We sell to club pilots who race by live video picture. We want our own FPV racing quadcopter, sold assembled; the pilot adds propellers, radio handset and goggles.

1. Volume 3,000 a year. Works cost at most €180, battery included.
2. 270 mm class, measured between diagonal motors.
3. It takes 127 mm propellers with a 5 mm bore and 5.5 mm hub. They clear every fixed part by at least 5 mm.
4. Power comes from the pilots' 11.1 V packs: 72 x 35 x 22 mm, 115 g, XT60 plug. Packs are changed without tools.
5. Each rotor gives up to 4.4 N. Mass ready to fly is at most 700 g, and it carries 100 g extra. Full thrust is at least twice the loaded weight.
6. Loaded, it lands flat on hard ground at 1 m/s. Only what it stands on may touch.
7. Live picture at 300 m. It flies 10 to 20 degrees nose-down, and the horizon must stay within 7 degrees of the picture's middle. The lens sits behind the outer surface.
8. Pilots like to swap in other flight controllers: 36 mm square, M3 holes on a 30.5 mm square.
9. A damaged arm or cover is changed at the field in 15 minutes, with hand tools and no soldering.
10. Used outdoors in dry weather, 0 to 40 °C, and easy to find in long grass.
11. With propellers off it fits a case 270 x 270 x 170 mm inside.
12. The video aerial takes a 5 N knock at its base.

We have a general workshop with routers, presses, lathes, mills and printers. Regular suppliers cover castings, mouldings, sheet metal, composite sheet, forgings, rubber, circuit boards, electronics and fasteners.

The designer's answer:

I begin with weight, because it sets everything else. My first estimate is 560 g ready to fly. Adding up the pieces as I now see them gives nearer 630 g, so I size for that, and for 730 g with the extra load. Four rotors at 4.4 N lift 17.6 N against 7.2 N, a ratio of 2.4.

**Placing four discs round a nose**

A square layout on a 270 mm diagonal puts each motor 95 mm out from the centreline. The nose has to cover a 32 mm camera board between two frame plates, so it is about 53 mm wide at propeller height. That leaves 95 - 63.5 - 26.5 = 5 mm, with nothing in hand. I stretch the layout to 201 mm across and 180 mm along. The diagonal stays at 270 mm, the gap at the nose becomes about 10 mm, and front and rear discs still pass 53 mm apart.

For thrust, the ideal power of a 127 mm disc at 4.4 N is 53 W. A small propeller is roughly half as good, so I need about 105 W at the shaft, or 0.05 N m at 20,000 rpm. A bought 2204 outrunner of 2,300 rpm per volt gives 4.15 mN m per ampere. After 0.5 A of idle current that is 0.048 N m at 12 A and 0.064 N m at 16 A, and it turns 25,500 rpm unloaded. Full thrust is therefore for bursts. Direct drive needs no reducer, and the motor's two 3 x 7 x 3 bearings and shaft clip take the thrust. Clockwise motors have left-hand propeller threads and the others right-hand, so running tightens all four nuts.

**Landing sets the arms**

The machine could stand on legs under the belly or on feet under the motors. Feet under the motors give a 201 x 180 mm stance and make the arms the springs, so I put a moulded pod there. Its skirt is the foot, and a crescent rises 9 mm above the arm's underside to guard the outer side of the motor.

Belly screw heads hang 4.85 mm above the ground. I estimate an arm with its root gives 0.077 mm per N, to be tested, so four arms make 52 N/mm. At 730 g and 1 m/s they bend 3.9 mm and each takes about 50 N. The weakest section runs across the two arm bolts, 80 mm from the motor. It is about 32 mm wide less two 3.2 mm holes, and 50 x 80 / 38 = 105 MPa. At a hole's edge that is some 210 MPa, against about 500 MPa at yield.

Phenolic laminate is about ten times as flexible as aluminium and would need more than twice the thickness. Carbon laminate would save perhaps 40 g over four arms, but the sheet is dear and each arm must be routed. At 12,000 arms a year the cost aim decides for 3 mm aluminium 7075-T6, stamped and anodised. The arm is flat, so turned over it serves the other hand, and one die makes all four. Pods are moulded in glass-filled nylon.

**A cage 36 mm wide**

Flat decks stacked on upright posts would be the usual body. They hold a tilted camera and side covers poorly, and each 1.5 mm plate bends easily between its posts. I stand two plates on edge instead, 36 mm apart, which just takes the 35 mm pack. Six turned posts and five square bars join them. The 36 mm flight controller would touch both plates, so each has a window where the board's edges hang free.

The arms are bolted between a deck and eight 8 mm pillars, with a bottom plate closing the box. Four cage bolts come up through arm roots and deck into two of the cross bars, which are tapped, so that joint needs no nuts. Tray, bulkhead and top plate stand on tabs pinched in the side plates' slots. The camera plate has tabs too, and a bar.

All these plates are 1.5 mm phenolic laminate, routed. It insulates, lets radio through and costs little; carbon sheet would shade the aerials. Both side plates are the same piece.

The pack slides in from behind onto foam. One strap runs lengthwise round pack, tray and bulkhead and pulls the pack against a 10 mm crash pad. The pack sits 16 mm behind the middle to balance camera and nose; I estimate the centre of mass about 4 mm ahead of the motors' middle.

**Covers, camera and aerials**

The camera is tilted up 15 degrees, the middle of the asked range. The nose shell leaves its mould along the same line, so its opening needs no slide and only the four side screws do. The lens ends at least 2 mm behind the rim.

Two side shells stand 9 mm off the plates, and the front throttle leads pass behind them. Each shell also carries one receiver aerial, outside the frame, the two lying nearly at right angles. Vacuum forming has cheaper tools, but it can't form the bosses and saddles inside. At 3,000 sets I mould the covers in yellow ABS. They carry no flight load.

The 5.8 GHz whip screws to the transmitter's socket through the top plate. Upright it would reach 203 mm, too tall for the case, so I buy one with a friction elbow. Folded down, it tops out near 145 mm.

**Current and heat**

Four motors draw 48 A. For seconds they could take 16 A each, but that makes 64 A and the plug is rated at 60 A. The speed controllers therefore hold each motor to 14 A: that makes 56 A, and 0.056 N m still covers the 0.05 N m of full thrust. The pack is good for 65 x 1.3 = 84 A. A power board under the deck feeds four separate speed controllers, each through a 25 A fuse. One central controller board would save wiring, but it would sit out of the wash and fail as a whole. Mine are sleeved and tied on the arms under the propellers. Battery leads are 14 AWG, controller feeds 18 and phases 20. Rubber grommets line the deck's two cable holes, and a tie holds each throttle lead away from the discs.

**Putting it together, and taking an arm off**

The power board goes under the deck first, then the finished arms, then the soldering while the pads lie open from below. The cage is built on one side plate, closed with the second, set on the deck and bolted from below. Bottom plate, aerial, shells and nose follow.

To change an arm I remove any cover over its bolts, cut two ties and part the bullet plugs. Then I draw two arm bolts from above and the cage bolt through a 7 mm key hole in the bottom plate. The controller stays on its leads.

**Check against the brief**

1. Cost: not costed; parts, labour and a share of the tools must be added up against €180 before release. Stamped arms of one shape, common laminate sheet and identical side plates serve it.
2. 270 mm class: met.
3. Propellers: met; about 10 mm to the nose and 8 mm above the controller ties.
4. Pack: met; strap and plug work by hand.
5. Mass about 630 g by estimate, plus some 15 g of propellers, to be weighed. Thrust ratio 2.4 on that mass and the rated thrust, to be tested.
6. Landing: 3.9 mm of 4.85 mm by estimate, to be tested. A flat drop much above 80 mm, loaded, puts the belly on the ground.
7. Horizon within 5 degrees and lens recessed: met. The 300 m picture, from a 200 mW transmitter: to be tested. Europe allows only 25 mW at 5.8 GHz without a licence, so for sale there a 25 mW transmitter must replace it and reach 300 m too; this is open.
8. Flight controller pattern: met; four M3 dampers on a 30.5 mm square.
9. No soldering: met; a side shell is changed together with its glued aerial, which unplugs from the receiver. Fifteen minutes: to be tested.
10. The covers are yellow, but that doesn't yet show it is easy to find in long grass: to be tried. Heat: to be tested, as is full thrust at 0 °C, where the pack's voltage sags. The speed controllers depend on propeller wash and would overheat at rated load in still air. Each therefore cuts its motor off when grass jams the propeller.
11. Case: met; 239 x 227 x 145 mm folded.
12. Aerial knock: met; 5 N at the elbow, 29 mm up, puts about 30 MPa in the top plate, and at most twice that at the socket's hole, against a bending strength of at least 80 MPa.

There is no switch, so the plug is the isolator, and it is handled between the rear propellers. The flight controller therefore keeps the motors off until the pilot arms them from the handset. This lock, the 14 A limit and the jam cut-off are set in the firmware of every aircraft before it is sold; the firmware is no part of the model below.

One need is missed. The battery lead has no fuse of its own, so a short there could set the pack alight. Its plus wire needs one right at the plug, for a little more weight. Two things must be worked out: a rating that carries the bursts of 56 A and still protects the wire, and room, as only about 6 mm of wire lies between the plug's solder cup and the grommet. The model doesn't have this fuse, and no aircraft is sold before it is in.

design.py (build123d, millimetres) builds the pieces and their assembly, and ends with product, the parts list, where each made piece names the folder of its shop programs. Its other words: bodies: what moves as one, the first standing still; joins: how the copies of a body hold; joints: a tree, each at 0 in the pose drawn; holds_by: the pair that keeps a setting, or hand, or load; stops: copies that meet at the end of a range; cables: drawn only; order: each copy with the way it comes from, and how far; show: about six seconds of the product at work; in_place: wound, tied or threaded where it sits; yearly: how many are made in a year; spec: the ratings, loads, sizes and flows of such a product; drives: what moves each axis; tools: tool points with their payload; balances: it walks, flies, swims or balances. Part 1 of 2:

FILE: design.py
"""FPV racing quadcopter, 270 mm between diagonal motors. The nose points to -y; left and right are the pilot's."""

import functools
import math
from bisect import bisect
from itertools import accumulate

from build123d import *


# ---- Layout
MOTOR_X, MOTOR_Y = 100.5, 90
ARM_ANGLE = 27  # sweep of the arms from the x axis
CORNERS = [(-1, 1), (-1, -1), (1, -1), (1, 1)]  # rotors 1 to 4: rear right, front right, front left, rear left
PLATE_T, ARM_T = 1.5, 3
POD_H = 16  # floor to the arms' underside
ARM_TOP = POD_H + ARM_T
HOLD_H = 8  # the room between the bottom plate and the arms; the belly stays clear of the ground
BOTTOM_Z = POD_H - HOLD_H - PLATE_T
DECK_Z = ARM_TOP
DECK_TOP = DECK_Z + PLATE_T
BAY = 36  # between the side plates
SIDE_X = BAY / 2 + PLATE_T
M3_HOLE, M2_5_HOLE, M2_HOLE, MOULDED_HOLE = 3.2, 2.7, 2.2, 3.4
SLOT_W = PLATE_T + 0.1  # takes a tab; PLATE_T is measured on each batch of sheet
TAB_L, TAB_PINCH = 14, 0.7  # a slot's round ends pinch its tab's corners, so that it can't rattle
RELIEF_R = 0.9  # at the root of a tab, for the cutter's radius
STACK = 30.5  # standard board stack: four M3 on a 30.5 square
STACK_HOLES = [(sx * STACK / 2, sy * STACK / 2) for sx, sy in CORNERS]

# ---- Arms and pods; u runs outward along an arm from its motor, v across it
ARM_END_R, ARM_NOSE_R, ARM_SHOULDER_U = 18.2, 14.9, 2.2
ARM_NECK, ARM_BUTT = (-20, 7.5), (-72, 12.5)  # u, half width
ARM_ROOT = [(23, 72, 5), (17, 69, 4), (17, 50, 10), (1, 31, 4), (9, 23, 4), (33, 41, 10)]  # x, y, corner radius
ARM_BOLTS = [(23.5, 66), (30, 52)]
SHAFT_HOLE = 7
POD_R, POD_SHIFT, POD_FLOOR = 18.5, 0.3, 2
GUARD_R, GUARD_H, GUARD_U = 15.1, 9, 2.5
GUARD_SLOT_R, GUARD_SLOT_W, GUARD_SLOT_H, GUARD_SLOT_ARC = 16.9, 1.2, 4, 40
SKIRT_R, SKIRT_WALL, SKIRT_TOE = 17.5, 2.2, 1.5  # walls
DRAFT = 1.5  # on the moulded pieces

# ---- Bottom plate and deck: a quarter of each outline, as x, y, corner radius
BOTTOM_EDGE = [(32, 18, 3), (27, 18, 1.5), (27, 31, 18), (39, 49, 4), (31, 68, 8), (21, 73, 8)]
LOOP_X, LOOP_SLOT = 28.5, (30, 3)
KEY_HOLE = 7  # a key reaches each cage bolt through one
DECK_END = 74
DECK_EDGE = [(23.5, 36, 14), (37, 55, 4), (33, 68, 6), (22, DECK_END, 8)]
LEAD_HOLE_Y, LEAD_HOLE, GROMMET_BORE = -57, 10, 7  # for the thin wires
MAIN_HOLE_Y, MAIN_HOLE, MAIN_BORE, LEAD_D = 46, 14, 11, 3.2  # for the battery leads
GROMMET_FLANGE = 2

# ---- Cross bars: tapped at their ends for the side plates, and across for the deck, the shelf or the camera plate
BAR, BAR_HOLE_X, BAR_THREAD, BAR_DRILL = 6, 8, 5.5, 7.5
FOOT_Y = 31  # the two on the deck; the side plates' tabs lie under their ends
CAGE_BOLT = (BAR_HOLE_X, FOOT_Y)  # from below, through the arm's root and the deck

# ---- Side plates: y, z, corner radius
SIDE_EDGE = [(56, DECK_TOP, 1), (52, 42, 20), (38, 62, 12), (39, 73, 6), (58, 77, 4), (61, 86, 6), (58, 96, 5), (40, 103.5, 40), (17, 108.5, 8), (8, 114.5, 5),
             (-19, 110.5, 3), (-22, 106, 3), (-47, 98, 30), (-77, 83, 40), (-100, 60, 30), (-106, 36, 30), (-100, 10.5, 5), (-91, 10.5, 5), (-80, DECK_TOP, 2)]
SIDE_WINDOW = [(-33, 64, 2), (-25.5, 64, 1), (-23, 68, 2), (-1, 68, 2), (1.5, 64, 1), (19, 64, 5), (19, 86, 5), (8, 94, 5), (-18, 92, 5), (-34, 77, 3)]
SIDE_SLOTS = [((-66, 55), 21, 8, 90), ((21, 100), 10, 6, 0), ((45, 93), 9, 5, 75)]  # middle, length, width, angle
SIDE_HOLE, SIDE_HOLE_D = (33, 51.5), 8
LEAD_TIES = {1: (49, 28, 45), -1: (-49, 35, 110)}  # of the rear and front throttle leads: y, z, the lead's angle
SHELL_POSTS = [(-40, 71), (-16, 98.5), (54, 83.5)]
NOSE_POSTS = [(-80, 71), (-95, 16)]
TIE_POST = (26, 85)  # above the way of the flight controller's USB plug
POSTS = [*SHELL_POSTS, *NOSE_POSTS, TIE_POST]
POST_D, POST_THREAD, POST_DRILL, POST_CHAMFER, STANDOFF_STUD = 5, 7, 9, 0.3, 6

# ---- Top plate, shelf and camera plate
TOP_Z, TOP_SLOPE = 105.5, 3
TOP_TAB_Y, TOP_TAB_L = -2, 24  # long, for a push on the antenna
TOP_EDGE = [(BAY / 2, -22, 1), (BAY / 2, 18, 5), (11.5, 31, 20), (5, 42, 7)]
TOP_SLOT_X, TOP_SLOT_Y, TOP_SLOT = 8.3, -1, (23, 5.5)
SMA_Y = 33.5
TOP_HOLES = [(-17, 2.5), (17.5, 9), (26, 2), (SMA_Y, 6.5)]  # y, diameter; the last takes an SMA socket, 1/4-36
SHELF_Z, SHELF_Y, SHELF_W, FC_Y = 66, (-33, 29), BAY - 0.4, -12
SHELF_BARS_Y = (FC_Y - 7, FC_Y + 7)
CAMERA_TILT = 15  # also the line on which the nose leaves its mould
CAMERA_UP, CAMERA_OUT = 15, 104  # the camera plate, across and along the line of sight
CAMERA_HOLES, LENS_HOLE, CAMERA_GAP = 28, 17, 5  # board camera: four M2 on a 28 square
CAMERA_PLATE_Y, CAMERA_BAR_Y = (-19, 27), 22.5

# ---- Battery bay, for packs to 35 wide and 27 high. The strap runs lengthwise round pack, tray and bulkhead, and draws the pack against the crash pad.
BATTERY, BATTERY_R, BATTERY_Y, STRAP_W, STRAP_T = (35, 72, 22), 2.5, 16, 20, 1.2  # 3S 1300 mAh pack
PAD, CRASH_PAD, PAD_R = (20, 66, 2), (32, 20, 10), 3
BATTERY_END = BATTERY_Y + BATTERY[1] / 2
BULKHEAD_Y = BATTERY_Y - BATTERY[1] / 2 - CRASH_PAD[2]
TRAY_Z, TRAY_TABS_Y = DECK_TOP + BAR + 1.5, (-12, 16)  # the strap passes between the tray and the bars
TRAY_EDGE = [(BAY / 2, BULKHEAD_Y, 1), (BAY / 2, 32, 5), (12, BATTERY_END, 2)]
BATTERY_Z = TRAY_Z + PLATE_T + PAD[2]
BATTERY_TOP = BATTERY_Z + BATTERY[2]
BALANCE_PLUG, BALANCE_Y = (7.7, 12.3, 4.1), 30  # JST XH, four poles, tucked under the strap

# ---- Nose: rows of x (up the face), half width, depth from the base plane, fullness
NOSE_BASE, NOSE_WALL = 35, 1.6  # wall
NOSE_ROWS = [(-34, 27.5, 60, 4.4), (-21, 28.5, 73, 4.4), (-8, 29, 82.5, 4.4), (6, 29, 89, 4.3), (20, 29, 91.5, 4.3), (34, 29, 89, 4.4), (48, 29, 82.5, 4.5), (62, 29, 73, 4.3),
             (76, 27.5, 60, 3.6), (88, 23.5, 45, 3), (97, 16, 31.5, 2.6), (103, 9, 21, 2.4)]
NOSE_RIM = [(-23, 78, 0), (-17.5, 56, 3), (2, 47, 60), (29.5, 29, 2.5), (31.5, 55, 13), (56, 53, 40), (84, 37, 50), (96, 26.5, 5), (104, 26.5, 0)]  # x, depth, corner radius
NOSE_OPENING, NOSE_OPENING_Z, NOSE_FLARE = (13, 24), 87.5, 25  # the camera's opening, at the foot of its dished rim
NOSE_STANDOFF, NOSE_SEAT, NOSE_PAD, NOSE_BOSS = 5, 2, 8, 6.6

# ---- Side shells: rows of y, lower edge, upper edge, bulge, fullness
SHELL_X, SHELL_WALL = 28.5, 1.5  # wall
SHELL_ROWS = [(-34, 59, 89.5, 4, 3.2), (-26, 60, 99, 4.2, 3.4), (-17, 61, 105.5, 4.3, 3.5), (-6, 63, 107, 4.3, 3.5), (12, 67, 106, 4.3, 3.5),
              (32, 72, 103, 4.2, 3.5), (52, 77, 98, 4, 3.5), (66, 80.5, 93.5, 3.6, 3)]
SHELL_TIPS, SHELL_BLUNT, SHELL_ROUND = [(-47, 67), (77, 86.5)], 2.2, 5.5  # y, z of the ends; their fullness; the run in which they rise
SHELL_STANDOFF, SHELL_SEAT, SHELL_BOSS = 10, 2, 7
SHELL_BOSS_Z = SIDE_X + SHELL_STANDOFF - SHELL_X
SHELL_HOLE, SHELL_HOLE_D = (42.5, 80.5), 2.5
HEAD_ROOM = 6.2  # flat seat for a button head
# The receiver's two quarter-wave aerials lie in the plastic shells, outside the frame: one along the left tail, one upright on the right.
AERIAL_D, AERIAL_L, AERIAL_Z, SADDLE, SADDLE_PITCH = 1.3, 31, 0.8, (2, 3), 18
AERIAL_SEATS = [(57, 90, -12), (4, 87, 90)]  # y, z of the middle, angle

# ---- Motor 2204: four M3 in a 16 x 19 cross. The pilot fits 127 mm propellers, bore 5, between seat and M5 nut; the aircraft stands here without them.
BELL_D, BELL_TOP, SEAT_Z, SEAT_D, STUD_D, STUD_L, HUB_H = 27.9, 14, 16, 11, 5, 12.5, 5.5
DOME_H, DOME_BORE, DOME_GAP = 11, 9, 4  # the domed nut runs down to DOME_GAP, so it clamps the thinnest hub
MOTOR_CROSS = (16, 19)
MOTOR_HOLES = [(s * d / 2 * math.cos(math.radians(a)), s * d / 2 * math.sin(math.radians(a))) for d, a in zip(MOTOR_CROSS, (45, 135)) for s in (1, -1)]
BASE_D, BASE_T, TUBE_D, TUBE_TOP = 25.6, 3, 8.6, 11.5
STATOR_D, STATOR_H, STATOR_Z, TEETH, TOOTH_W, MAGNETS, AIR_GAP = 22, 4, 5.7, 12, 1.6, 14, 0.25
CAN_Z, CAN_TOP, CAN_WALL = 3.6, 11.8, 1
SHAFT_D, BEARING_D, BEARING_W, CLIP_T, CLIP_GROOVE = 3, 7, 3, 0.6, 2.3
BEARINGS_Z = (1.6, TUBE_TOP - BEARING_W)

# ---- Boards and what goes with them
BOARD, BOARD_T, BOARD_R = 36, 1.6, 3
POWER_GAP, INSULATOR, INSULATOR_T = 3, (38, 24), 0.5  # the power board hangs face down under the deck, on M2.5 bolts whose heads fit the bay
POWER_Z = DECK_Z - POWER_GAP - BOARD_T
FC_GAP, DAMPER_D, DAMPER_THREAD = 8, 6, 3.2  # the flight controller floats on four dampers, with its edges in the side plates' windows
FC_Z = SHELF_Z + PLATE_T + FC_GAP
XT60_PITCH, XT60_W, XT60_H, XT60_L, XT60_GRIP, XT60_PIN, XT60_CUP = 7.2, 16, 8, 16, 8, 3.5, (4, 4.5)  # XT60 plug; its chamfered side is minus
XT60_RECESS, XT60_TIE = (3, 0.5), 4  # a tie in its finger recess holds it on the deck, with its mouth at the tail
PLUG_TIE_Y = DECK_END - XT60_L + XT60_TIE
CUP_SLEEVE_L, CUP_SLEEVE_WALL, CUP_SLEEVE_GLUE = 6.5, 0.25, 0.02  # covers a solder cup and the end of its lead's insulation
CONTACT_GRIP = 0.04  # a sprung socket is this much smaller than its pin
BATTERY_PADS, BATTERY_PAD_HOLE = [(sx * 4.5, 13.5) for sx in (1, -1)], 2.6  # plus, minus
FEED_X, FEED_PADS_Y, FEED_PAD_HOLE = 15, (3, 7.6), 1.4  # a pair for each speed controller
AUX_Y, AUX_PADS_X, AUX_PAD_HOLE = -15.5, (-6, -3.5, -1, 3.5, 6), 0.9  # ground, 5 V, sense; video plus, ground
PIN_PITCH, PIN_W, PIN_HOLE, HEADER_Y, HEADER_H, PLUGS, PLUG_H = 2.54, 0.64, 1, -12.5, 2.5, 6, 14  # servo header, 2.54 pitch
HEADER_X = [(k - (PLUGS - 1) / 2) * PIN_PITCH for k in range(PLUGS)]
ESC_L, ESC_W, ESC_T, ESC_R, ESC_U, ESC_Z, ESC_TIE_U = 27, 18, 1.2, 1, -51, 2.4, -52  # the board within its sleeve
SLEEVE_L, SLEEVE_H, SLEEVE_WALL, SLEEVE_R = 30, 7, 0.4, 2.2
ESC_PAD_U, PHASE_V, FEED_V = 11.7, (-5, 0, 5), 5.8  # the speed controller's pads
JOINT_U, JOINT_L, JOINT_D = -26.5, 12, 5
TIE_W, TIE_T, TIE_HEAD, TIE_TAIL = 2.5, 1, (4.7, 3.6, 5), 2.5
TIE_HOLE, TIE_INSET = 3.2, 1  # a tie bears this far from the middle of its hole
WIRE_D, LEAD_TIE_W = 1.1, 4.4  # the thin wires, and the loop that takes three of them
RECEIVER, RECEIVER_Y, TAPE_T = (28, 20, 6), 18, 1  # behind the flight controller, under the way of its USB plug
RECEIVER_Z = SHELF_Z + PLATE_T + TAPE_T
VTX, VTX_Y, VTX_DROP = (22, 30, 1.2), -2.5, 5
SMA_D, SMA_PITCH, SMA_L, SMA_WASHER, SMA_NUT = 6.35, 0.706, 9.5, (11, 0.6), (8, 2)
LENS_D, LENS_L, CAMERA_BOARD, CAMERA_SOCKET_Y = 14, 22.5, 32, 11

# ---- Antenna
ANTENNA_D, ANTENNA_TIP_D, ELBOW_H, WHIP_L, TONGUE_W, TONGUE_R = 9, 6.8, 26.5, 65.5, 4, 3.2
WHIP_BEND, WHIP_SWING = 82, -11

UP, DOWN = (Align.CENTER, Align.CENTER, Align.MIN), (Align.CENTER, Align.CENTER, Align.MAX)
SLOPE = math.tan(math.radians(DRAFT))

# ---- Frames of the main groups
ARMS = [Location((sx * MOTOR_X, sy * MOTOR_Y, ARM_TOP), (0, 0, 90 * (1 - sx) + sx * sy * ARM_ANGLE)) for sx, sy in CORNERS]
TOP = Location((0, 0, TOP_Z), (TOP_SLOPE, 0, 0))
SIGHT = Rot(90 - CAMERA_TILT, 0, 0)  # z along the line of sight, y up the nose's face
NOSE = SIGHT * Location((0, 0, NOSE_BASE), (0, 0, 90))
CAMERA = SIGHT * Pos(0, CAMERA_UP, CAMERA_OUT)
FC = Pos(0, FC_Y, FC_Z)
POWER = Location((0, 0, POWER_Z + BOARD_T), (0, 180, 0))
BULKHEAD = Location((0, BULKHEAD_Y, (TRAY_Z + BATTERY_TOP) / 2), (90, 0, 0))
BARS = [*[Pos(0, side * FOOT_Y, DECK_TOP + BAR / 2) for side in (-1, 1)], *[Pos(0, y, SHELF_Z - BAR / 2) for y in SHELF_BARS_Y], CAMERA * Pos(0, CAMERA_BAR_Y, -BAR / 2)]
SHELLS = [Plane((side * SHELL_X, 0, 0), (0, side, 0), (side, 0, 0)).location for side in (1, -1)]
AERIALS = [shell * Location((side * y, z, AERIAL_Z), (0, 0, 90 - side * (90 - angle))) for shell, side, (y, z, angle) in zip(SHELLS, (1, -1), AERIAL_SEATS)]
SMA = TOP * Pos(0, SMA_Y, 0)
ANTENNA = SMA * Location((0, 0, PLATE_T + SMA_WASHER[1] + SMA_NUT[1]), (0, 0, WHIP_SWING))
ELBOW = ANTENNA * Pos(0, 0, ELBOW_H)
NOSE_SCREWS = [((p := (NOSE.inverse() * Pos(0, y, z)).position).X, p.Z) for y, z in NOSE_POSTS]


def at(frame, x=0, y=0, z=0):
    return (frame * Pos(x, y, z)).position


def way(frame, x, y, z):
    return at(frame, x, y, z) - frame.position


def sideways(side, x, y, z):
    """A place on the left (1) or right (-1) flank, with its z pointing outward."""
    return Location((side * x, y, z), (0, side * 90, 0))


def outline(corners):
    """A sketch through corners (x, y, radius), given anticlockwise."""
    with BuildSketch() as sketch:
        Polygon(*[c[:2] for c in corners], align=None)
        for x, y, radius in corners:
            if radius:
                fillet(sketch.vertices().sort_by_distance((x, y, 0))[0], radius)
    return sketch.sketch


def both_sides(corners):
    return [*corners, *[(-x, y, r) for x, y, r in reversed(corners)]]


def four_ways(corners):
    return both_sides([*[(x, -y, r) for x, y, r in reversed(corners)], *corners])


def tab(length=TAB_L):
    """A tab that stands out along +x from an edge on x = 0."""
    with BuildSketch() as sketch:
        Rectangle(2 * PLATE_T, length)
        chamfer(sketch.vertices().group_by(Axis.X)[-1], 0.3)
    return sketch.sketch


def reliefs(length=TAB_L):
    with BuildSketch() as sketch:
        with GridLocations(0, length + 2 * RELIEF_R, 1, 2):
            Circle(RELIEF_R)
    return sketch.sketch


def tab_slot(length=TAB_L):
    """The slot for a tab, along y."""
    with BuildSketch() as sketch:
        SlotCenterToCenter(length - TAB_PINCH, SLOT_W, rotation=90)
    return sketch.sketch


def tie_holes(width):
    """Two holes along y, for a tie round something of that width."""
    with BuildSketch() as sketch:
        with GridLocations(0, width + 2 * TIE_INSET, 1, 2):
            Circle(TIE_HOLE / 2)
    return sketch.sketch


# ---- Lofted shells


def section(x, y0, y1, floor, top, full, slope):
    """An arch across X at x, from y0 to y1 on the floor. full: 2 an ellipse, 5 nearly square. Its sides lean in by slope."""
    y, half, high, count = (y0 + y1) / 2, (y1 - y0) / 2, top - floor, 24
    lean = min(slope * high, 0.6 * half)
    turns = [k * math.pi / 400 for k in range(401)]
    rise = [math.sin(t) ** (2 / full) if 0 < k < 400 else 0 for k, t in enumerate(turns)]
    fine = [Vector(x, y + (half - lean * r) * math.copysign(abs(math.cos(t)) ** (2 / full), math.cos(t)), floor + high * r) for t, r in zip(turns, rise)]
    run = [0, *accumulate((b - a).length for a, b in zip(fine, fine[1:]))]
    spots = [(bisect(run, s := run[-1] * k / count) - 1, s) for k in range(1, count)]
    points = [fine[0], *(fine[i] + (fine[i + 1] - fine[i]) * ((s - run[i]) / (run[i + 1] - run[i])) for i, s in spots), fine[-1]]
    ends = [Vector(0, -lean, sign * high).normalized() * (run[-1] / count) for sign in (1, -1)]
    return Wire([Edge.make_spline(points, ends, parameters=list(range(count + 1)), scale=False), Edge.make_line(fine[-1], fine[0])])


def dome(row, tip_x, tip_y):
    """Rows that close an end, from its tip to a row."""
    (x, y0, y1, top, full), rows = row, []
    for f in (0.1, 0.2, 0.3, 0.4, 0.5, 0.6, 0.7, 0.8, 0.9, 1):
        run = f ** SHELL_BLUNT
        y, half = tip_y + run * ((y0 + y1) / 2 - tip_y), f * (y1 - y0) / 2
        short = max(1 - run * abs(x - tip_x) / SHELL_ROUND, 0)
        rows.append((tip_x + run * (x - tip_x), y - half, y + half, top * math.sqrt(1 - short ** 2), full))
    return rows


def even(rows, count):
    """Rows at even steps, on curves that pass through the given ones and never overshoot them."""
    steps = [math.hypot(b[0] - a[0], max(abs(v - u) for u, v in zip(a[1:4], b[1:4]))) for a, b in zip(rows, rows[1:])]
    rates = [[(v - u) / h for u, v in zip(a, b)] for a, b, h in zip(rows, rows[1:], steps)]
    slopes = [rates[0], *([2 * p * q / (p + q) if p * q > 0 else 0 for p, q in zip(a, b)] for a, b in zip(rates, rates[1:])), rates[-1]]
    out = []
    for i in range(count):
        s, k = i * sum(steps) / (count - 1), 0
        while k < len(steps) - 1 and s > steps[k]:
            s, k = s - steps[k], k + 1
        t, h = s / steps[k], steps[k]
        out.append([(1 + 2 * t) * (1 - t) ** 2 * a + t * (1 - t) ** 2 * h * p + t * t * (3 - 2 * t) * b + t * t * (t - 1) * h * q for a, b, p, q in zip(rows[k], rows[k + 1], slopes[k], slopes[k + 1])])
    return out


def inset(rows, wall):
    """The rows of the room inside a wall."""
    near = [(rows[max(k - 1, 0)], rows[min(k + 1, len(rows) - 1)]) for k in range(len(rows))]
    thick = [[wall * math.hypot(1, (b[i] - a[i]) / (b[0] - a[0])) for i in (1, 2, 3)] for a, b in near]
    return [(x, y0 + t[0], y1 - t[1], top - t[2], full) for (x, y0, y1, top, full), t in zip(rows, thick)]


def lofted(rows, floor, draft):
    with BuildPart() as body:
        loft([Face(section(x, y0, y1, floor, top, full, math.tan(math.radians(draft)))) for x, y0, y1, top, full in rows])
    return body.part


@functools.cache
def nose_body(wall=0):
    rows = inset([(x, -half, half, top, full) for x, half, top, full in NOSE_ROWS], wall)
    return lofted(rows, -bool(wall), 1)


@functools.cache
def shell_body(wall=0):
    first, *rows, last = inset(SHELL_ROWS, wall)
    front, rear = (dome(row, x + inward, y) for row, (x, y), inward in zip((first, last), SHELL_TIPS, (wall, -wall)))
    return lofted(even([*front, *rows, *reversed(rear)], 40), -0.3 * bool(wall), 3)


def nose_front():
    """All that lies ahead of the nose's rim."""
    (x0, z0, _), (x1, z1, _), reach = NOSE_RIM[0], NOSE_RIM[-1], 40
    side = outline([(x0 - reach, z0, 0), *NOSE_RIM, (x1 + reach, z1, 0), (x1 + reach, 130, 0), (x0 - reach, 130, 0)])
    with BuildPart() as front:
        with BuildSketch(Plane.XZ):
            add(side)
        extrude(amount=70, both=True)
    return front.part


@functools.cache
def nose_room():
    """The nose's hollow, less the opening's rim, with a way in and a flat pad for each standoff."""
    seat, r, rim = SIDE_X + NOSE_STANDOFF, NOSE_BOSS / 2, nose_opening(NOSE_WALL)
    with BuildPart() as room:
        add(nose_body(NOSE_WALL))
        add(rim, mode=Mode.SUBTRACT)
        for x, z in NOSE_SCREWS:
            with BuildSketch(Plane.XZ):
                with Locations((x, z)):
                    Circle(r)
                    Polygon((r, 0), (-r, 0), (-r - 0.15, -4.5), (r + 0.15, -4.5), align=None)
            extrude(amount=seat + 0.2, both=True)
            for side in (1, -1):
                for height in (z - NOSE_PAD / 2 - 1, z + 25):
                    with BuildSketch(Plane.XY.offset(height)):
                        with Locations((x, side * (seat + 4 - (height - z) * SLOPE / 2))):
                            Rectangle(NOSE_PAD + (height - z) * SLOPE * 2, 8)
                loft(mode=Mode.SUBTRACT)
    return room.part


def nose_opening(wall=0):
    """The funnel of the camera's opening, or the outside of its wall."""
    depth = 8
    with BuildPart() as opening:
        for rise in (0, depth):
            grown = wall + rise * math.tan(math.radians(NOSE_FLARE))
            with BuildSketch(Plane.XY.offset(NOSE_OPENING_Z + rise)):
                with Locations((CAMERA_UP, 0)):
                    Ellipse(NOSE_OPENING[0] / 2 + grown, NOSE_OPENING[1] / 2 + grown)
        loft()
    return opening.part


def screw_seat(thick):
    """What is cut for a shell screw: its hole up to z = thick, and the head's flat seat above."""
    with BuildPart() as seat:
        with Locations((0, 0, thick)):
            Cylinder(MOULDED_HOLE / 2, thick + 0.5, align=DOWN)
            Cone(HEAD_ROOM / 2, HEAD_ROOM / 2 + 0.4, 4, align=UP)
    return seat.part


def nose_seats(side):
    return [Location((x, side * (SIDE_X + NOSE_STANDOFF), z), (-side * 90, 0, 0)) for x, z in NOSE_SCREWS]


def nose_skin():
    """The nose before it is hollowed and trimmed: with its opening, and a low boss and a seat for each screw."""
    opening, seat, places = nose_opening(), screw_seat(NOSE_SEAT), [*nose_seats(1), *nose_seats(-1)]
    with BuildPart() as skin:
        add(nose_body())
        with Locations(*[place * Pos(0, 0, NOSE_SEAT) for place in places]):
            Cone(NOSE_BOSS / 2 + 0.6, NOSE_BOSS / 2, NOSE_SEAT - 0.3, align=DOWN)
        add(opening, mode=Mode.SUBTRACT)
        with Locations(*places):
            add(seat, mode=Mode.SUBTRACT)
    return skin.part


def make_nose_shell():
    skin, front, room = nose_skin(), nose_front(), nose_room()
    with BuildPart() as nose:
        add(skin)
        add(front, mode=Mode.INTERSECT)
        add(room, mode=Mode.SUBTRACT)
    return nose.part


@functools.cache
def shell_room():
    """A side shell's hollow, less a boss for each standoff and two saddles for each way an aerial lies."""
    with BuildPart() as saddle:
        with BuildSketch():
            Rectangle(*SADDLE)
        extrude(amount=3, taper=-DRAFT)
        Cylinder(AERIAL_D / 2 + 0.02, 2 * SADDLE[0], rotation=(0, 90, 0), mode=Mode.SUBTRACT)
    with BuildPart() as room:
        add(shell_body(SHELL_WALL))
        with Locations(*[(y, z, SHELL_BOSS_Z) for y, z in SHELL_POSTS]):
            Cone(SHELL_BOSS / 2, SHELL_BOSS / 2 + 0.3, 3, align=UP, mode=Mode.SUBTRACT)
        with Locations(*[Location((y, z, AERIAL_Z), (0, 0, angle)) for y, z, angle in AERIAL_SEATS]):
            with GridLocations(SADDLE_PITCH, 0, 2, 1):
                add(saddle.part, mode=Mode.SUBTRACT)
    return room.part


def shell_holes():
    seat = screw_seat(SHELL_SEAT)
    with BuildPart() as holes:
        with Locations(*[(y, z, SHELL_BOSS_Z) for y, z in SHELL_POSTS]):
            add(seat)
        with Locations((*SHELL_HOLE, SHELL_BOSS_Z)):
            Cylinder(SHELL_HOLE_D / 2, 5, align=UP)
    return holes.part


def make_left_shell():
    holes = shell_holes()
    with BuildPart() as shell:
        add(shell_body())
        add(shell_room(), mode=Mode.SUBTRACT)
        add(holes, mode=Mode.SUBTRACT)
    return shell.part


def make_right_shell():
    return mirror(make_left_shell(), Plane.YZ)


def make_pod():
    """Landing foot and motor guard; +x points away from the arm."""
    under, top, rim = POD_H - POD_FLOOR, POD_H + GUARD_H, POD_FLOOR + GUARD_H
    with BuildPart() as pod:
        with Locations((POD_SHIFT, 0, under)):
            Cone(POD_R, POD_R - rim * SLOPE, rim, align=UP)
        with Locations((0, 0, POD_H)):  # the motor's well
            Cone(GUARD_R, GUARD_R + GUARD_H * SLOPE, GUARD_H, align=UP, mode=Mode.SUBTRACT)
        with BuildSketch(Plane.XZ):  # the guard stands on the outer side only
            Polygon((-2 * POD_R, POD_H), (GUARD_U, POD_H), (GUARD_U + 2, top), (-2 * POD_R, top), align=None)
        extrude(amount=2 * POD_R, both=True, mode=Mode.SUBTRACT)
        fillet(pod.faces().sort_by(Axis.Z)[-1].edges().filter_by(GeomType.LINE), 2.5)
        with BuildSketch(Plane.XY.offset(top)):
            SlotArc(Edge.make_circle(GUARD_SLOT_R, start_angle=-GUARD_SLOT_ARC / 2, end_angle=GUARD_SLOT_ARC / 2), GUARD_SLOT_W)
        extrude(amount=-GUARD_SLOT_H, taper=1, mode=Mode.SUBTRACT)
        with BuildSketch(Plane.XZ) as skirt:
            toe = SKIRT_R - under * SLOPE
            Polygon((toe - SKIRT_TOE, 0), (toe, 0), (SKIRT_R, under), (SKIRT_R - SKIRT_WALL, under), align=None)
            fillet(skirt.vertices().group_by(Axis.Y)[0], 0.6)
        revolve(axis=Axis.Z)
        fillet(pod.edges().filter_by_position(Axis.Z, under, under).sort_by(SortBy.LENGTH)[0], POD_FLOOR / 2)
        with BuildSketch(Plane.XY.offset(under)):
            Circle(SHAFT_HOLE / 2)
            with Locations(*MOTOR_HOLES):
                Circle(MOULDED_HOLE / 2)
        extrude(amount=POD_FLOOR, mode=Mode.SUBTRACT)
    return pod.part


# ---- Plates, posts and pads


def arm_half_width(u):
    (u0, v0), (u1, v1) = ARM_NECK, ARM_BUTT
    return v0 + (v1 - v0) * (u - u0) / (u1 - u0)


def make_arm():
    """Drawn as the rear left arm; turned over, it serves the other hand."""
    end = Location((MOTOR_X, MOTOR_Y), ARM_ANGLE)
    edge = lambda u, side, radius: (*tuple(at(end, u, side * arm_half_width(u)))[:2], radius)
    shank = outline([edge(0, 1, 0), edge(ARM_BUTT[0], 1, 0), *ARM_ROOT, edge(ARM_BUTT[0], -1, 0), edge(0, -1, 0)])
    with BuildSketch() as seat:
        Circle(ARM_END_R)
        with Locations((ARM_SHOULDER_U + ARM_END_R, 0)):
            Rectangle(2 * ARM_END_R, 2 * ARM_END_R, mode=Mode.SUBTRACT)
        Circle(ARM_NOSE_R)  # lies within the pod's guard
        fillet(seat.vertices().filter_by_position(Axis.X, ARM_SHOULDER_U - 0.1, ARM_SHOULDER_U + 0.1), 1.3)
    with BuildPart() as arm:
        with BuildSketch() as plan:
            add(shank)
            with Locations(end):
                add(seat.sketch)
            for side in (1, -1):
                fillet(plan.vertices().sort_by_distance(at(end, -ARM_END_R, side * ARM_NECK[1]))[0], 8)
            with Locations(end):
                Circle(SHAFT_HOLE / 2, mode=Mode.SUBTRACT)
                with PolarLocations(sum(MOTOR_CROSS) / 4, 4, 45):
                    SlotCenterToCenter((MOTOR_CROSS[1] - MOTOR_CROSS[0]) / 2, M3_HOLE, mode=Mode.SUBTRACT)
            with Locations(*ARM_BOLTS, CAGE_BOLT):
                Circle(M3_HOLE / 2, mode=Mode.SUBTRACT)
        extrude(amount=ARM_T)
    return arm.part


def each_corner(places):
    return [(sx * x, sy * y) for sx, sy in CORNERS for x, y in places]


def make_bottom_plate():
    edge = outline(four_ways(BOTTOM_EDGE))
    with BuildPart() as plate:
        with BuildSketch():
            add(edge)
            with GridLocations(2 * LOOP_X, 0, 2, 1):  # strap loops
                SlotOverall(*LOOP_SLOT, rotation=90, mode=Mode.SUBTRACT)
            with Locations(*each_corner(ARM_BOLTS)):
                Circle(M3_HOLE / 2, mode=Mode.SUBTRACT)
            with Locations(*each_corner([CAGE_BOLT])):
                Circle(KEY_HOLE / 2, mode=Mode.SUBTRACT)
        extrude(amount=PLATE_T)
    return plate.part


def make_deck():
    edge, slot, holes = outline(four_ways(DECK_EDGE)), tab_slot(), tie_holes(XT60_W)
    with BuildPart() as deck:
        with BuildSketch():
            add(edge)
            with GridLocations(BAY + PLATE_T, 2 * FOOT_Y, 2, 2):
                add(slot, mode=Mode.SUBTRACT)
            for y, diameter in ((LEAD_HOLE_Y, LEAD_HOLE), (MAIN_HOLE_Y, MAIN_HOLE)):
                with Locations((0, y)):
                    Circle(diameter / 2, mode=Mode.SUBTRACT)
            with Locations(Location((0, PLUG_TIE_Y), 90)):
                add(holes, mode=Mode.SUBTRACT)
            with Locations(*each_corner([*ARM_BOLTS, CAGE_BOLT])):
                Circle(M3_HOLE / 2, mode=Mode.SUBTRACT)
            with Locations(*STACK_HOLES):
                Circle(M2_5_HOLE / 2, mode=Mode.SUBTRACT)
        extrude(amount=PLATE_T)
    return deck.part


def make_side_plate():
    """Its x is the aircraft's y, and its y the height."""
    edge, window, lug, relief, slot, top_slot = outline(SIDE_EDGE), outline(SIDE_WINDOW), tab(), reliefs(), tab_slot(), tab_slot(TOP_TAB_L)
    holes, flat = tie_holes(LEAD_TIE_W), lambda point, angle: Location((point.Y, point.Z), angle)
    with BuildPart() as plate:
        with BuildSketch():
            add(edge)
            with Locations(*[Location((y, DECK_TOP), -90) for y in (-FOOT_Y, FOOT_Y)]):
                add(lug)
                add(relief, mode=Mode.SUBTRACT)
            add(window, mode=Mode.SUBTRACT)
            for middle, length, width, angle in SIDE_SLOTS:
                with Locations(middle):
                    SlotOverall(length, width, rotation=angle, mode=Mode.SUBTRACT)
            with Locations(SIDE_HOLE):
                Circle(SIDE_HOLE_D / 2, mode=Mode.SUBTRACT)
            with Locations(flat(at(TOP, 0, TOP_TAB_Y, PLATE_T / 2), 90 + TOP_SLOPE)):
                add(top_slot, mode=Mode.SUBTRACT)
            with Locations(flat(at(CAMERA, z=PLATE_T / 2), -CAMERA_TILT), flat(at(BULKHEAD, z=PLATE_T / 2), 0), *[Location((y, TRAY_Z + PLATE_T / 2), 90) for y in TRAY_TABS_Y]):
                add(slot, mode=Mode.SUBTRACT)
            with Locations(*[Location((y, z), angle) for y, z, angle in LEAD_TIES.values()]):
                add(holes, mode=Mode.SUBTRACT)
            with Locations(*POSTS, *[flat(bar.position, 0) for bar in BARS]):
                Circle(M3_HOLE / 2, mode=Mode.SUBTRACT)
        extrude(amount=PLATE_T)
    return plate.part


def tabbed(corners, tabs_y, length=TAB_L):
    """The outline of a plate that stands between the side plates."""
    edge, lug, relief = outline(both_sides(corners)), tab(length), reliefs(length)
    with BuildSketch() as sketch:
        add(edge)
        with Locations(*[Location((side * BAY / 2, y), 90 - side * 90) for side in (1, -1) for y in tabs_y]):
            add(lug)
            add(relief, mode=Mode.SUBTRACT)
    return sketch.sketch


def make_top_plate():
    edge = tabbed(TOP_EDGE, [TOP_TAB_Y], TOP_TAB_L)
    with BuildPart() as plate:
        with BuildSketch():
            add(edge)
            with Locations((TOP_SLOT_X, TOP_SLOT_Y), (-TOP_SLOT_X, TOP_SLOT_Y)):
                SlotOverall(*TOP_SLOT, rotation=90, mode=Mode.SUBTRACT)
            for y, diameter in TOP_HOLES:
                with Locations((0, y)):
                    Circle(diameter / 2, mode=Mode.SUBTRACT)
        extrude(amount=PLATE_T)
    return plate.part


def make_shelf():
    edge = outline(both_sides([(SHELF_W / 2, y, 2) for y in SHELF_Y]))
    with BuildPart() as shelf:
        with BuildSketch():
            add(edge)
            with Locations(*[(x, FC_Y + y) for x, y in STACK_HOLES], *[(side * BAR_HOLE_X, y) for side in (1, -1) for y in SHELF_BARS_Y]):
                Circle(M3_HOLE / 2, mode=Mode.SUBTRACT)
        extrude(amount=PLATE_T)
    return shelf.part


def make_camera_plate():
    edge = tabbed([(BAY / 2, y, 3) for y in CAMERA_PLATE_Y], [0])
    with BuildPart() as plate:
        with BuildSketch():
            add(edge)
            Circle(LENS_HOLE / 2, mode=Mode.SUBTRACT)
            with GridLocations(CAMERA_HOLES, CAMERA_HOLES, 2, 2):
                Circle(M2_HOLE / 2, mode=Mode.SUBTRACT)
            with Locations((BAR_HOLE_X, CAMERA_BAR_Y), (-BAR_HOLE_X, CAMERA_BAR_Y)):
                Circle(M3_HOLE / 2, mode=Mode.SUBTRACT)
        extrude(amount=PLATE_T)
    return plate.part


def make_battery_tray():
    edge = tabbed(TRAY_EDGE, TRAY_TABS_Y)
    with BuildPart() as tray:
        extrude(edge, amount=PLATE_T)
    return tray.part


def make_bulkhead():
    edge = tabbed([(BAY / 2, side * (BATTERY_TOP - TRAY_Z) / 2, 2) for side in (-1, 1)], [0])
    with BuildPart() as bulkhead:
        extrude(edge, amount=PLATE_T)
    return bulkhead.part


def make_cross_bar():
    with BuildPart() as bar:
        Box(BAY, BAR, BAR)
        with Locations(*[sideways(side, BAY / 2, 0, 0) for side in (1, -1)]):  # M3 at each end
            Cylinder(1.5, BAR_THREAD, align=DOWN, mode=Mode.SUBTRACT)
            Cylinder(1.25, BAR_DRILL, align=DOWN, mode=Mode.SUBTRACT)
        with GridLocations(2 * BAR_HOLE_X, 0, 2, 1):  # M3 through
            Hole(1.5)
    return bar.part


def make_post():
    with BuildPart() as post:
        Cylinder(POST_D / 2, BAY, align=UP)
        chamfer(post.edges().filter_by(GeomType.CIRCLE), POST_CHAMFER)
        with Locations(Pos(0, 0, 0), Location((0, 0, BAY), (180, 0, 0))):  # M3 at each end
            Cylinder(1.5, POST_THREAD, align=UP, mode=Mode.SUBTRACT)
            Cylinder(1.25, POST_DRILL, align=UP, mode=Mode.SUBTRACT)
    return post.part


def foam_pad(width, length, thickness):
    with BuildPart() as pad:
        with BuildSketch():
            RectangleRounded(width, length, PAD_R)
        extrude(amount=thickness)
    return pad.part


def make_battery_pad():
    return foam_pad(*PAD)


def make_crash_pad():
    return foam_pad(*CRASH_PAD)


def insulator_corners():
    """A cross, clear of the power board's spacers."""
    long, short = (size / 2 for size in INSULATOR)
    return four_ways([(long, short, 1), (short, short, 1), (short, long, 1)])


def make_insulator():
    edge = outline(insulator_corners())
    with BuildPart() as sheet:
        extrude(edge, amount=INSULATOR_T)
    return sheet.part


# ---- Circuit boards, bare


def stack_board(screw_hole, holes):
    with BuildPart() as board:
        with BuildSketch():
            RectangleRounded(BOARD, BOARD, BOARD_R)
            for places, diameter in [(STACK_HOLES, screw_hole), *holes]:
                with Locations(*places):
                    Circle(diameter / 2, mode=Mode.SUBTRACT)
        extrude(amount=BOARD_T)
    return board.part


def make_power_board():
    return stack_board(M2_5_HOLE, [(BATTERY_PADS, BATTERY_PAD_HOLE), (each_corner([(FEED_X, y) for y in FEED_PADS_Y]), FEED_PAD_HOLE), ([(x, AUX_Y) for x in AUX_PADS_X], AUX_PAD_HOLE)])


def make_flight_controller():
    return stack_board(M3_HOLE, [([(x, HEADER_Y + row * PIN_PITCH) for x in HEADER_X for row in (-1, 0, 1)], PIN_HOLE)])


def make_speed_controller():
    with BuildPart() as board:
        with BuildSketch():
            RectangleRounded(ESC_L, ESC_W, ESC_R)
        extrude(amount=ESC_T)
    return board.part


# ---- The motor


def make_motor_base():
    with BuildPart() as base:
        with BuildSketch():
            Circle(BASE_D / 2)
            with PolarLocations(BASE_D / 2, 4):  # open between the four lugs
                Circle(BASE_D * 0.17, mode=Mode.SUBTRACT)
            with Locations(*MOTOR_HOLES):
                Circle(1.5, mode=Mode.SUBTRACT)
        extrude(amount=BASE_T)
        Cylinder(TUBE_D / 2, TUBE_TOP, align=UP)
        Cylinder(BEARING_D / 2 - 0.6, TUBE_TOP, align=UP, mode=Mode.SUBTRACT)
        Cylinder(BEARING_D / 2, BEARINGS_Z[0] + BEARING_W, align=UP, mode=Mode.SUBTRACT)
        with Locations((0, 0, BEARINGS_Z[1])):
            Cylinder(BEARING_D / 2, BEARING_W, align=UP, mode=Mode.SUBTRACT)
    return base.part


def make_motor_stator():
    with BuildPart() as stator:
        with BuildSketch(Plane.XY.offset(STATOR_Z)):
            Circle(STATOR_D / 2)
            Circle(STATOR_D / 2 - 0.8, mode=Mode.SUBTRACT)
            with PolarLocations(STATOR_D / 2, TEETH, 180 / TEETH):  # gaps between the pole shoes
                Rectangle(3, 1.3, mode=Mode.SUBTRACT)
            with PolarLocations(STATOR_D * 0.35, TEETH):
                Rectangle(STATOR_D * 0.26, TOOTH_W)
            Circle(STATOR_D / 4)
            Circle(TUBE_D / 2, mode=Mode.SUBTRACT)
        extrude(amount=STATOR_H)
    return stator.part


def make_motor_winding():
    build, middle = 0.7, STATOR_Z + STATOR_H / 2
    with BuildPart() as coil:
        with BuildSketch(Plane.YZ.offset(STATOR_D * 0.28)):
            RectangleRounded(TOOTH_W + 2 * build, STATOR_H + 4 * build, 1.2)
            Rectangle(TOOTH_W, STATOR_H, mode=Mode.SUBTRACT)
        extrude(amount=STATOR_D * 0.17)
    with BuildPart() as winding:
        with Locations((0, 0, middle)):
            with PolarLocations(0, TEETH):
                add(coil.part)
        with BuildSketch(Plane.XY.offset(STATOR_Z - 2.5 * build)):  # the links from coil to coil
            Circle(STATOR_D * 0.31)
            Circle(STATOR_D / 4, mode=Mode.SUBTRACT)
        extrude(amount=1.5 * build)
    return winding.part


def make_motor_bearing():
    with BuildPart() as bearing:
        Cylinder(BEARING_D / 2, BEARING_W, align=UP)
        Cylinder(SHAFT_D / 2 + 0.01, BEARING_W, align=UP, mode=Mode.SUBTRACT)
        with BuildSketch(Plane.XY, Plane.XY.offset(BEARING_W)):  # the shields lie below the rings' faces
            Circle(BEARING_D / 2 - 0.5)
            Circle(SHAFT_D / 2 + 0.6, mode=Mode.SUBTRACT)
        extrude(amount=0.3, both=True, mode=Mode.SUBTRACT)
    return bearing.part


def make_motor_magnet_ring():
    inside = BELL_D / 2 - CAN_WALL
    with BuildPart() as ring:
        with BuildSketch(Plane.XY.offset(CAN_Z)):
            Circle(BELL_D / 2)
            Circle(inside, mode=Mode.SUBTRACT)
        extrude(amount=CAN_TOP - CAN_Z)
        with BuildSketch(Plane.XY.offset(STATOR_Z - 0.5)):
            Circle(inside)
            Circle(STATOR_D / 2 + AIR_GAP, mode=Mode.SUBTRACT)
            with PolarLocations(inside, MAGNETS):
                Rectangle(5, 1.2, mode=Mode.SUBTRACT)
        extrude(amount=STATOR_H + 1)
    return ring.part


def make_motor_bell():
    r, clip = BELL_D / 2, BEARINGS_Z[0] - CLIP_T - 0.05
    with BuildPart() as bell:
        with BuildSketch(Plane.XZ):
            with BuildLine():
                Polyline((0, 0.3), (SHAFT_D / 2, 0.3), (SHAFT_D / 2, clip), (CLIP_GROOVE / 2, clip), (CLIP_GROOVE / 2, clip + CLIP_T), (SHAFT_D / 2, clip + CLIP_T),
                         (SHAFT_D / 2, TUBE_TOP + 0.05), (2.1, TUBE_TOP + 0.05), (3, BELL_TOP - 1.4), (r - 4, BELL_TOP - 1.4), (r - CAN_WALL - 0.5, CAN_TOP), (r, CAN_TOP))
                RadiusArc((r, CAN_TOP), (r - 4, BELL_TOP), -5)
                Polyline((r - 4, BELL_TOP), (SEAT_D / 2, BELL_TOP), (SEAT_D / 2, SEAT_Z), (STUD_D / 2, SEAT_Z), (STUD_D / 2, SEAT_Z + STUD_L - 0.5),
                         (STUD_D / 2 - 0.5, SEAT_Z + STUD_L), (0, SEAT_Z + STUD_L), (0, 0.3))
            make_face()
        revolve(axis=Axis.Z)
        with BuildSketch(Plane.XY.offset(CAN_TOP)):  # cooling windows
            with PolarLocations(0, 5):
                SlotArc(Edge.make_circle(r * 0.58, start_angle=-14, end_angle=14), 3.6)
        extrude(amount=BELL_TOP - CAN_TOP, mode=Mode.SUBTRACT)
    return bell.part


def make_motor_clip():
    with BuildPart() as clip:
        with BuildSketch():
            Circle(2.6)
            Circle(CLIP_GROOVE / 2, mode=Mode.SUBTRACT)
            with Locations((2, 0)):
                Rectangle(4, CLIP_GROOVE - 0.3, mode=Mode.SUBTRACT)
        extrude(amount=CLIP_T)
    return clip.part


# ---- Fasteners


def hexagon(flats, height, bore):
    """A nut's body on z = 0, with turned corners."""
    with BuildPart() as nut:
        Cylinder(0.59 * flats, height, align=UP)
        chamfer(nut.edges().filter_by(GeomType.CIRCLE), 0.08 * flats)
        with BuildSketch():
            RegularPolygon(flats / 2, 6, major_radius=False)
            if bore:
                Circle(bore / 2, mode=Mode.SUBTRACT)
        extrude(amount=height, mode=Mode.INTERSECT)
    return nut.part


def lock_nut(thread, flats, body, height):
    blank = hexagon(flats, body, thread)
    with BuildPart() as nut:
        add(blank)
        with Locations((0, 0, body)):
            Cone(flats * 0.47, flats * 0.4, height - body, align=UP)
        Cylinder(thread / 2, height, align=UP, mode=Mode.SUBTRACT)
    return nut.part


def button_screw(length, thread=3, head=5.7, height=1.65, key=2):
    r, top = thread / 2, key / 2 + 0.25
    with BuildPart() as screw:
        with BuildSketch(Plane.XZ):
            with BuildLine():
                Polyline((top, height), (0, height), (0, -length), (r - 0.35, -length), (r, 0.35 - length), (r, 0), (head / 2, 0), (head / 2, 0.25))
                RadiusArc((head / 2, 0.25), (top, height), -0.56 * head)
            make_face()
        revolve(axis=Axis.Z)
        with BuildSketch(Plane.XY.offset(height)):
            RegularPolygon(key / 2, 6, major_radius=False)
        extrude(amount=-height * 2 / 3, mode=Mode.SUBTRACT)
    return screw.part


def pan_screw(thread, length, head, height):
    with BuildPart() as screw:
        Cylinder(head / 2, height, align=UP)
        fillet(screw.edges().group_by(Axis.Z)[-1], height / 2)
        Cylinder(thread / 2, length, align=DOWN)
        chamfer(screw.edges().group_by(Axis.Z)[0], thread * 0.12)
        with BuildSketch(Plane.XY.offset(height)):  # cross recess
            Rectangle(thread, thread / 5)
            Rectangle(thread / 5, thread)
        extrude(amount=-0.6 * height, mode=Mode.SUBTRACT)
    return screw.part


def sleeve(outside, bore, length):
    with BuildPart() as part:
        Cylinder(outside / 2, length, align=UP)
        Cylinder(bore / 2, length, align=UP, mode=Mode.SUBTRACT)
    return part.part


def stud_standoff(length, depth):
    blank = hexagon(5.5, length, 0)
    with BuildPart() as standoff:
        add(blank)
        Cylinder(1.5, STANDOFF_STUD, align=DOWN)
        chamfer(standoff.edges().group_by(Axis.Z)[0], 0.3)
        with Locations((0, 0, length)):
            Cylinder(1.5, depth, align=DOWN, mode=Mode.SUBTRACT)
    return standoff.part


def make_frame_bolt():
    return button_screw(10)


def make_motor_screw():
    return button_screw(8)


def make_shell_screw():
    return button_screw(6)


def make_nose_screw():
    return button_screw(5)


def make_bright_propeller_nut():
    return lock_nut(STUD_D, 8, 4.7, 6.2)


def make_black_propeller_nut():
    blank = hexagon(8, 3, 0)
    with BuildPart() as nut:
        add(blank)
        with BuildSketch(Plane.XZ):
            with BuildLine():
                Polyline((1.8, DOME_H), (0, DOME_H), (0, 3), (3.9, 3))
                RadiusArc((3.9, 3), (1.8, DOME_H), -9)
            make_face()
        revolve(axis=Axis.Z)
        Cylinder(STUD_D / 2, DOME_BORE, align=UP, mode=Mode.SUBTRACT)
    return nut.part


def make_pillar():
    return hexagon(5.5, HOLD_H, 3)


def make_shell_standoff():
    return stud_standoff(SHELL_STANDOFF, 6)


def make_nose_standoff():
    return stud_standoff(NOSE_STANDOFF, 3.5)


def make_board_spacer():
    return sleeve(5, M2_5_HOLE, POWER_GAP)


def make_board_bolt():
    return button_screw(10, thread=2.5, head=4.7, height=1.4, key=1.5)


def make_board_nut():
    return lock_nut(2.5, 5, 2, 2.75)


def make_board_standoff():
    """A silicone waist between two threaded inserts."""
    with BuildPart() as damper:
        Cylinder(DAMPER_D / 2, FC_GAP, align=UP)
        with Locations((0, 0, FC_GAP / 2)):
            Torus(DAMPER_D / 2 + 0.4, 1, mode=Mode.SUBTRACT)
        with Locations(Pos(0, 0, 0), Location((0, 0, FC_GAP), (180, 0, 0))):
            Cylinder(1.5, DAMPER_THREAD, align=UP, mode=Mode.SUBTRACT)
    return damper.part


def make_board_screw():
    return button_screw(4)


def make_camera_screw():
    return pan_screw(2, 10, 4, 1.6)


def make_camera_spacer():
    return sleeve(4, M2_HOLE, CAMERA_GAP)


def make_camera_nut():
    return hexagon(4, 1.6, 2)


def make_antenna_washer():
    return sleeve(SMA_WASHER[0], SMA_D + 0.15, SMA_WASHER[1])


def make_antenna_nut():
    return hexagon(*SMA_NUT, SMA_D)


def cable_tie(u, half, high, corner):
    """A tie round the arm at u and round what lies on it, half wide and high; its head is on the +y side."""
    edge = arm_half_width(u - TIE_W / 2)
    loop = lambda t: outline(both_sides([(edge + t, -ARM_T - t, t), (edge + t, t / 4, 0), (half + t, corner + t / 4, 0), (half + t, high + t, corner + t)]))
    outer, inner = loop(TIE_T), loop(0)
    with BuildPart() as tie:
        with BuildSketch(Plane.YZ):
            add(outer)
        extrude(amount=TIE_W / 2, both=True)
        with Locations((0, half + TIE_HEAD[1] / 2, high - TIE_HEAD[2] / 2)):
            Box(TIE_HEAD[0], TIE_HEAD[1], TIE_HEAD[2])
            with Locations((0, TIE_HEAD[1] / 2, 0)):  # the cut tail
                Box(TIE_W, 2 * TIE_TAIL, TIE_T)
        with BuildSketch(Plane.YZ):
            add(inner)
        extrude(amount=TIE_W, both=True, mode=Mode.SUBTRACT)
    return tie.part


def make_controller_tie():
    return cable_tie(ESC_TIE_U, ESC_W / 2 + SLEEVE_WALL, SLEEVE_H, SLEEVE_R)


def make_joint_tie():
    return cable_tie(JOINT_U, PHASE_V[-1] + JOINT_D / 2, JOINT_D, JOINT_D / 2 - 0.4)

def panel_tie(width, high, side):
    """A tie through two holes in a plate and round what lies on it; z = 0 is the plate's face. Its head is above (side 1) or below (-1)."""
    loop = lambda t: outline(both_sides([(width / 2 + t, -PLATE_T - t, t), (width / 2 + t, high + t, t)]))
    outer, inner = loop(TIE_T), loop(0)
    with BuildPart() as tie:
        with BuildSketch(Plane.XZ):
            add(outer)
            add(inner, mode=Mode.SUBTRACT)
        extrude(amount=TIE_W / 2, both=True)
        with Locations(Location((0, 0, high + TIE_T / 2 if side > 0 else -PLATE_T - TIE_T / 2), (90 - 90 * side, 0, 0))):
            Box(TIE_HEAD[2], TIE_HEAD[0], TIE_HEAD[1], align=UP)
            with Locations((0, 0, TIE_T / 2)):
                Box(TIE_HEAD[2] - 2 * TIE_T, TIE_W + 0.2, TIE_HEAD[1], align=UP, mode=Mode.SUBTRACT)  # the pawl's window
                Box(TIE_T, TIE_W, TIE_HEAD[1] + TIE_TAIL, align=UP)  # the cut tail
    return tie.part


def make_lead_tie():
    return panel_tie(LEAD_TIE_W, WIRE_D, 1)


def make_plug_tie():
    return panel_tie(XT60_W, XT60_H - XT60_RECESS[1], -1)


def deck_grommet(hole, bore):
    with BuildPart() as grommet:
        with Locations((0, 0, -GROMMET_FLANGE), (0, 0, PLATE_T)):
            Cylinder(hole / 2 + GROMMET_FLANGE, GROMMET_FLANGE, align=UP)
        fillet(grommet.edges().filter_by(GeomType.CIRCLE), 0.8)
        Cylinder(hole / 2, PLATE_T, align=UP)
        Hole(bore / 2)
    return grommet.part


def make_grommet():
    return deck_grommet(LEAD_HOLE, GROMMET_BORE)


def make_main_grommet():
    return deck_grommet(MAIN_HOLE, MAIN_BORE)


# ---- Bought electrics


def make_controller_sleeve():
    """Shrink sleeve, along x."""
    size = (ESC_W + 2 * SLEEVE_WALL, SLEEVE_H)
    with BuildPart() as tube:
        for wall, mode in ((0, Mode.ADD), (SLEEVE_WALL, Mode.SUBTRACT)):
            for x, drawn in ((-SLEEVE_L / 2, 1), (-ESC_L / 2, 0), (ESC_L / 2, 0), (SLEEVE_L / 2, 1)):
                with BuildSketch(Plane((x, 0, SLEEVE_H / 2), (0, 1, 0), (1, 0, 0))):
                    RectangleRounded(size[0] - 2 * wall - 1.4 * drawn, size[1] - 2 * wall - 0.8 * drawn, SLEEVE_R - wall)
            loft(ruled=True, mode=mode)
    return tube.part


def make_phase_joint():
    """Three pairs of 2 mm bullet plugs, side by side in one shrink sleeve, along z."""
    with BuildPart() as joint:
        with Locations(*[(0, v) for v in PHASE_V]):
            Cylinder(JOINT_D / 2 - 0.01, JOINT_L)
        chamfer(joint.edges().filter_by(GeomType.CIRCLE), 1.2)
        Box(JOINT_D / 2, PHASE_V[-1] - PHASE_V[0], JOINT_L - 3)
    return joint.part


def make_servo_header():
    with BuildPart() as header:
        Box(PLUGS * PIN_PITCH, 3 * PIN_PITCH, HEADER_H, align=UP)
        with Locations((0, 0, -3)):
            with GridLocations(PIN_PITCH, PIN_PITCH, PLUGS, 3):
                Box(PIN_W, PIN_W, 3 + HEADER_H + 6, align=UP)
    return header.part


def make_servo_plug():
    with BuildPart() as plug:
        with BuildSketch() as plan:
            Rectangle(PIN_PITCH - 0.04, 3 * PIN_PITCH)
            chamfer(plan.vertices().group_by(Axis.X)[-1], 0.6)
        extrude(amount=PLUG_H)
        with GridLocations(0, PIN_PITCH, 1, 3):
            Box(PIN_W - CONTACT_GRIP, PIN_W - CONTACT_GRIP, 7, align=UP, mode=Mode.SUBTRACT)
    return plug.part


def xt60_outline(less):
    w, h = XT60_W / 2 - less, XT60_H / 2 - less
    return outline([(-w, -h, 0.5), (w - 2.4, -h, 0.5), (w, 2.4 - h, 0.5), (w, h - 2.4, 0.5), (w - 2.4, h, 0.5), (-w, h, 0.5)])


def make_power_plug():
    """XT60, male, along z; its mouth is at the top."""
    outer, mouth = xt60_outline(0), xt60_outline(0.9)
    with BuildPart() as plug:
        extrude(outer, amount=XT60_L)
        with BuildSketch(Plane.XY.offset(XT60_L)):
            add(mouth)
            with GridLocations(XT60_PITCH, 0, 2, 1):
                Circle(XT60_PIN / 2, mode=Mode.SUBTRACT)
        extrude(amount=-XT60_GRIP, mode=Mode.SUBTRACT)
        with Locations((0, XT60_H / 2, XT60_TIE), (0, -XT60_H / 2, XT60_TIE)):
            Box(XT60_W, 2 * XT60_RECESS[1], XT60_RECESS[0], mode=Mode.SUBTRACT)
        with GridLocations(XT60_PITCH, 0, 2, 1):  # solder cups
            Cylinder(XT60_CUP[0] / 2, XT60_CUP[1], align=DOWN)
    return plug.part


def make_battery_plug():
    """XT60, female; it enters the male below z = 0."""
    outer, nose = xt60_outline(0), xt60_outline(0.9)
    with BuildPart() as plug:
        extrude(outer, amount=XT60_GRIP)
        with BuildSketch():
            add(nose)
            with GridLocations(XT60_PITCH, 0, 2, 1):
                Circle((XT60_PIN - CONTACT_GRIP) / 2, mode=Mode.SUBTRACT)
        extrude(amount=-XT60_GRIP)
        with Locations(*[(side * XT60_PITCH / 2, 0, XT60_GRIP) for side in (1, -1)]):  # solder cups
            Cylinder(XT60_CUP[0] / 2, XT60_CUP[1], align=UP)
    return plug.part


def make_cup_sleeve():
    """Shrink sleeve on an XT60's solder cup, along z."""
    return sleeve(XT60_CUP[0] + 2 * CUP_SLEEVE_WALL, XT60_CUP[0] + 2 * CUP_SLEEVE_GLUE, CUP_SLEEVE_L)


def make_balance_plug():
    with BuildPart() as plug:
        Box(*BALANCE_PLUG, align=UP)
    return plug.part


def make_battery():
    with BuildPart() as pack:
        Box(*BATTERY, align=UP)
        fillet(pack.edges(), BATTERY_R)
    return pack.part


def make_battery_strap():
    """Round the bulkhead, the tray, the battery and the balance plug; y and z are the aircraft's."""
    front, half, high = BULKHEAD_Y - PLATE_T, BALANCE_PLUG[1] / 2, BALANCE_PLUG[2]
    hump = [(BALANCE_Y + y, BATTERY_TOP + z, 0 if z else 4) for y, z in ((2 * half, 0), (half, high), (-half, high), (-2 * half, 0))]
    inner = outline([(front, TRAY_Z, 0), (BATTERY_END, TRAY_Z, 0), (BATTERY_END, BATTERY_TOP, BATTERY_R), *hump, (front, BATTERY_TOP, 0)])
    with BuildPart() as strap:
        with BuildSketch(Plane.YZ):
            add(inner)
            offset(amount=STRAP_T)
            add(inner, mode=Mode.SUBTRACT)
        extrude(amount=STRAP_W / 2, both=True)
    return strap.part


def make_receiver():
    with BuildPart() as case:
        Box(*RECEIVER, align=UP)
        fillet(case.edges().filter_by(Axis.Z), 2)
        chamfer(case.edges().group_by(Axis.Z)[-1], 0.6)
        with Locations((-8, 5, RECEIVER[2])):  # the bind button, sunk in the lid
            Cylinder(1.5, 0.6, align=DOWN, mode=Mode.SUBTRACT)
    return case.part


def make_receiver_aerial():
    """The bared end of a coaxial lead, along z."""
    with BuildPart() as aerial:
        Cylinder(AERIAL_D / 2, AERIAL_L)
    return aerial.part


def make_receiver_tape():
    with BuildPart() as tape:
        Box(RECEIVER[0] - 2, RECEIVER[1] - 4, TAPE_T, align=UP)
    return tape.part


def make_video_transmitter():
    """The shoulder of its SMA socket is on z = 0."""
    with BuildPart() as unit:
        Cylinder(SMA_D / 2, SMA_L, align=UP)
        Box(8, 8, VTX_DROP, align=DOWN)
        with Locations((0, VTX_Y, -VTX_DROP)):
            Box(*VTX, align=DOWN)
            with Locations((0, 0, -VTX[2])):  # the radio module's shield
                Box(VTX[0] - 2, VTX[1] - 8, 2.8, align=DOWN)
            with Locations((0, VTX[1] / 2 - 3.5, 0)):  # channel switches
                Box(13, 6, 3, align=UP)
            with Locations((0, 2.5 - VTX[1] / 2, 0)):  # socket for power and video
                Box(10, 5, 3.5, align=UP)
    return unit.part


def make_camera():
    """The face of its board is on z = 0."""
    with BuildPart() as camera:
        Box(CAMERA_BOARD, CAMERA_BOARD, BOARD_T, align=DOWN)
        with GridLocations(CAMERA_HOLES, CAMERA_HOLES, 2, 2):
            Cylinder(M2_HOLE / 2, BOARD_T, align=DOWN, mode=Mode.SUBTRACT)
        Box(17, 17, 3.5, align=UP)  # M12 lens holder
        Cylinder(LENS_D / 2, 12, align=UP)
        Cylinder(6, LENS_L, align=UP)
        with Locations((0, 0, LENS_L)):
            Cylinder(LENS_D / 2, 4, align=DOWN)
            Cone(3, 5.5, 1.2, align=DOWN, mode=Mode.SUBTRACT)
        with Locations((0, 0, -BOARD_T)):
            Box(10, 10, 1.2, align=DOWN)  # video processor
            with Locations((0, CAMERA_SOCKET_Y, 0)):
                Box(8, 4, 4.5, align=DOWN)
    return camera.part
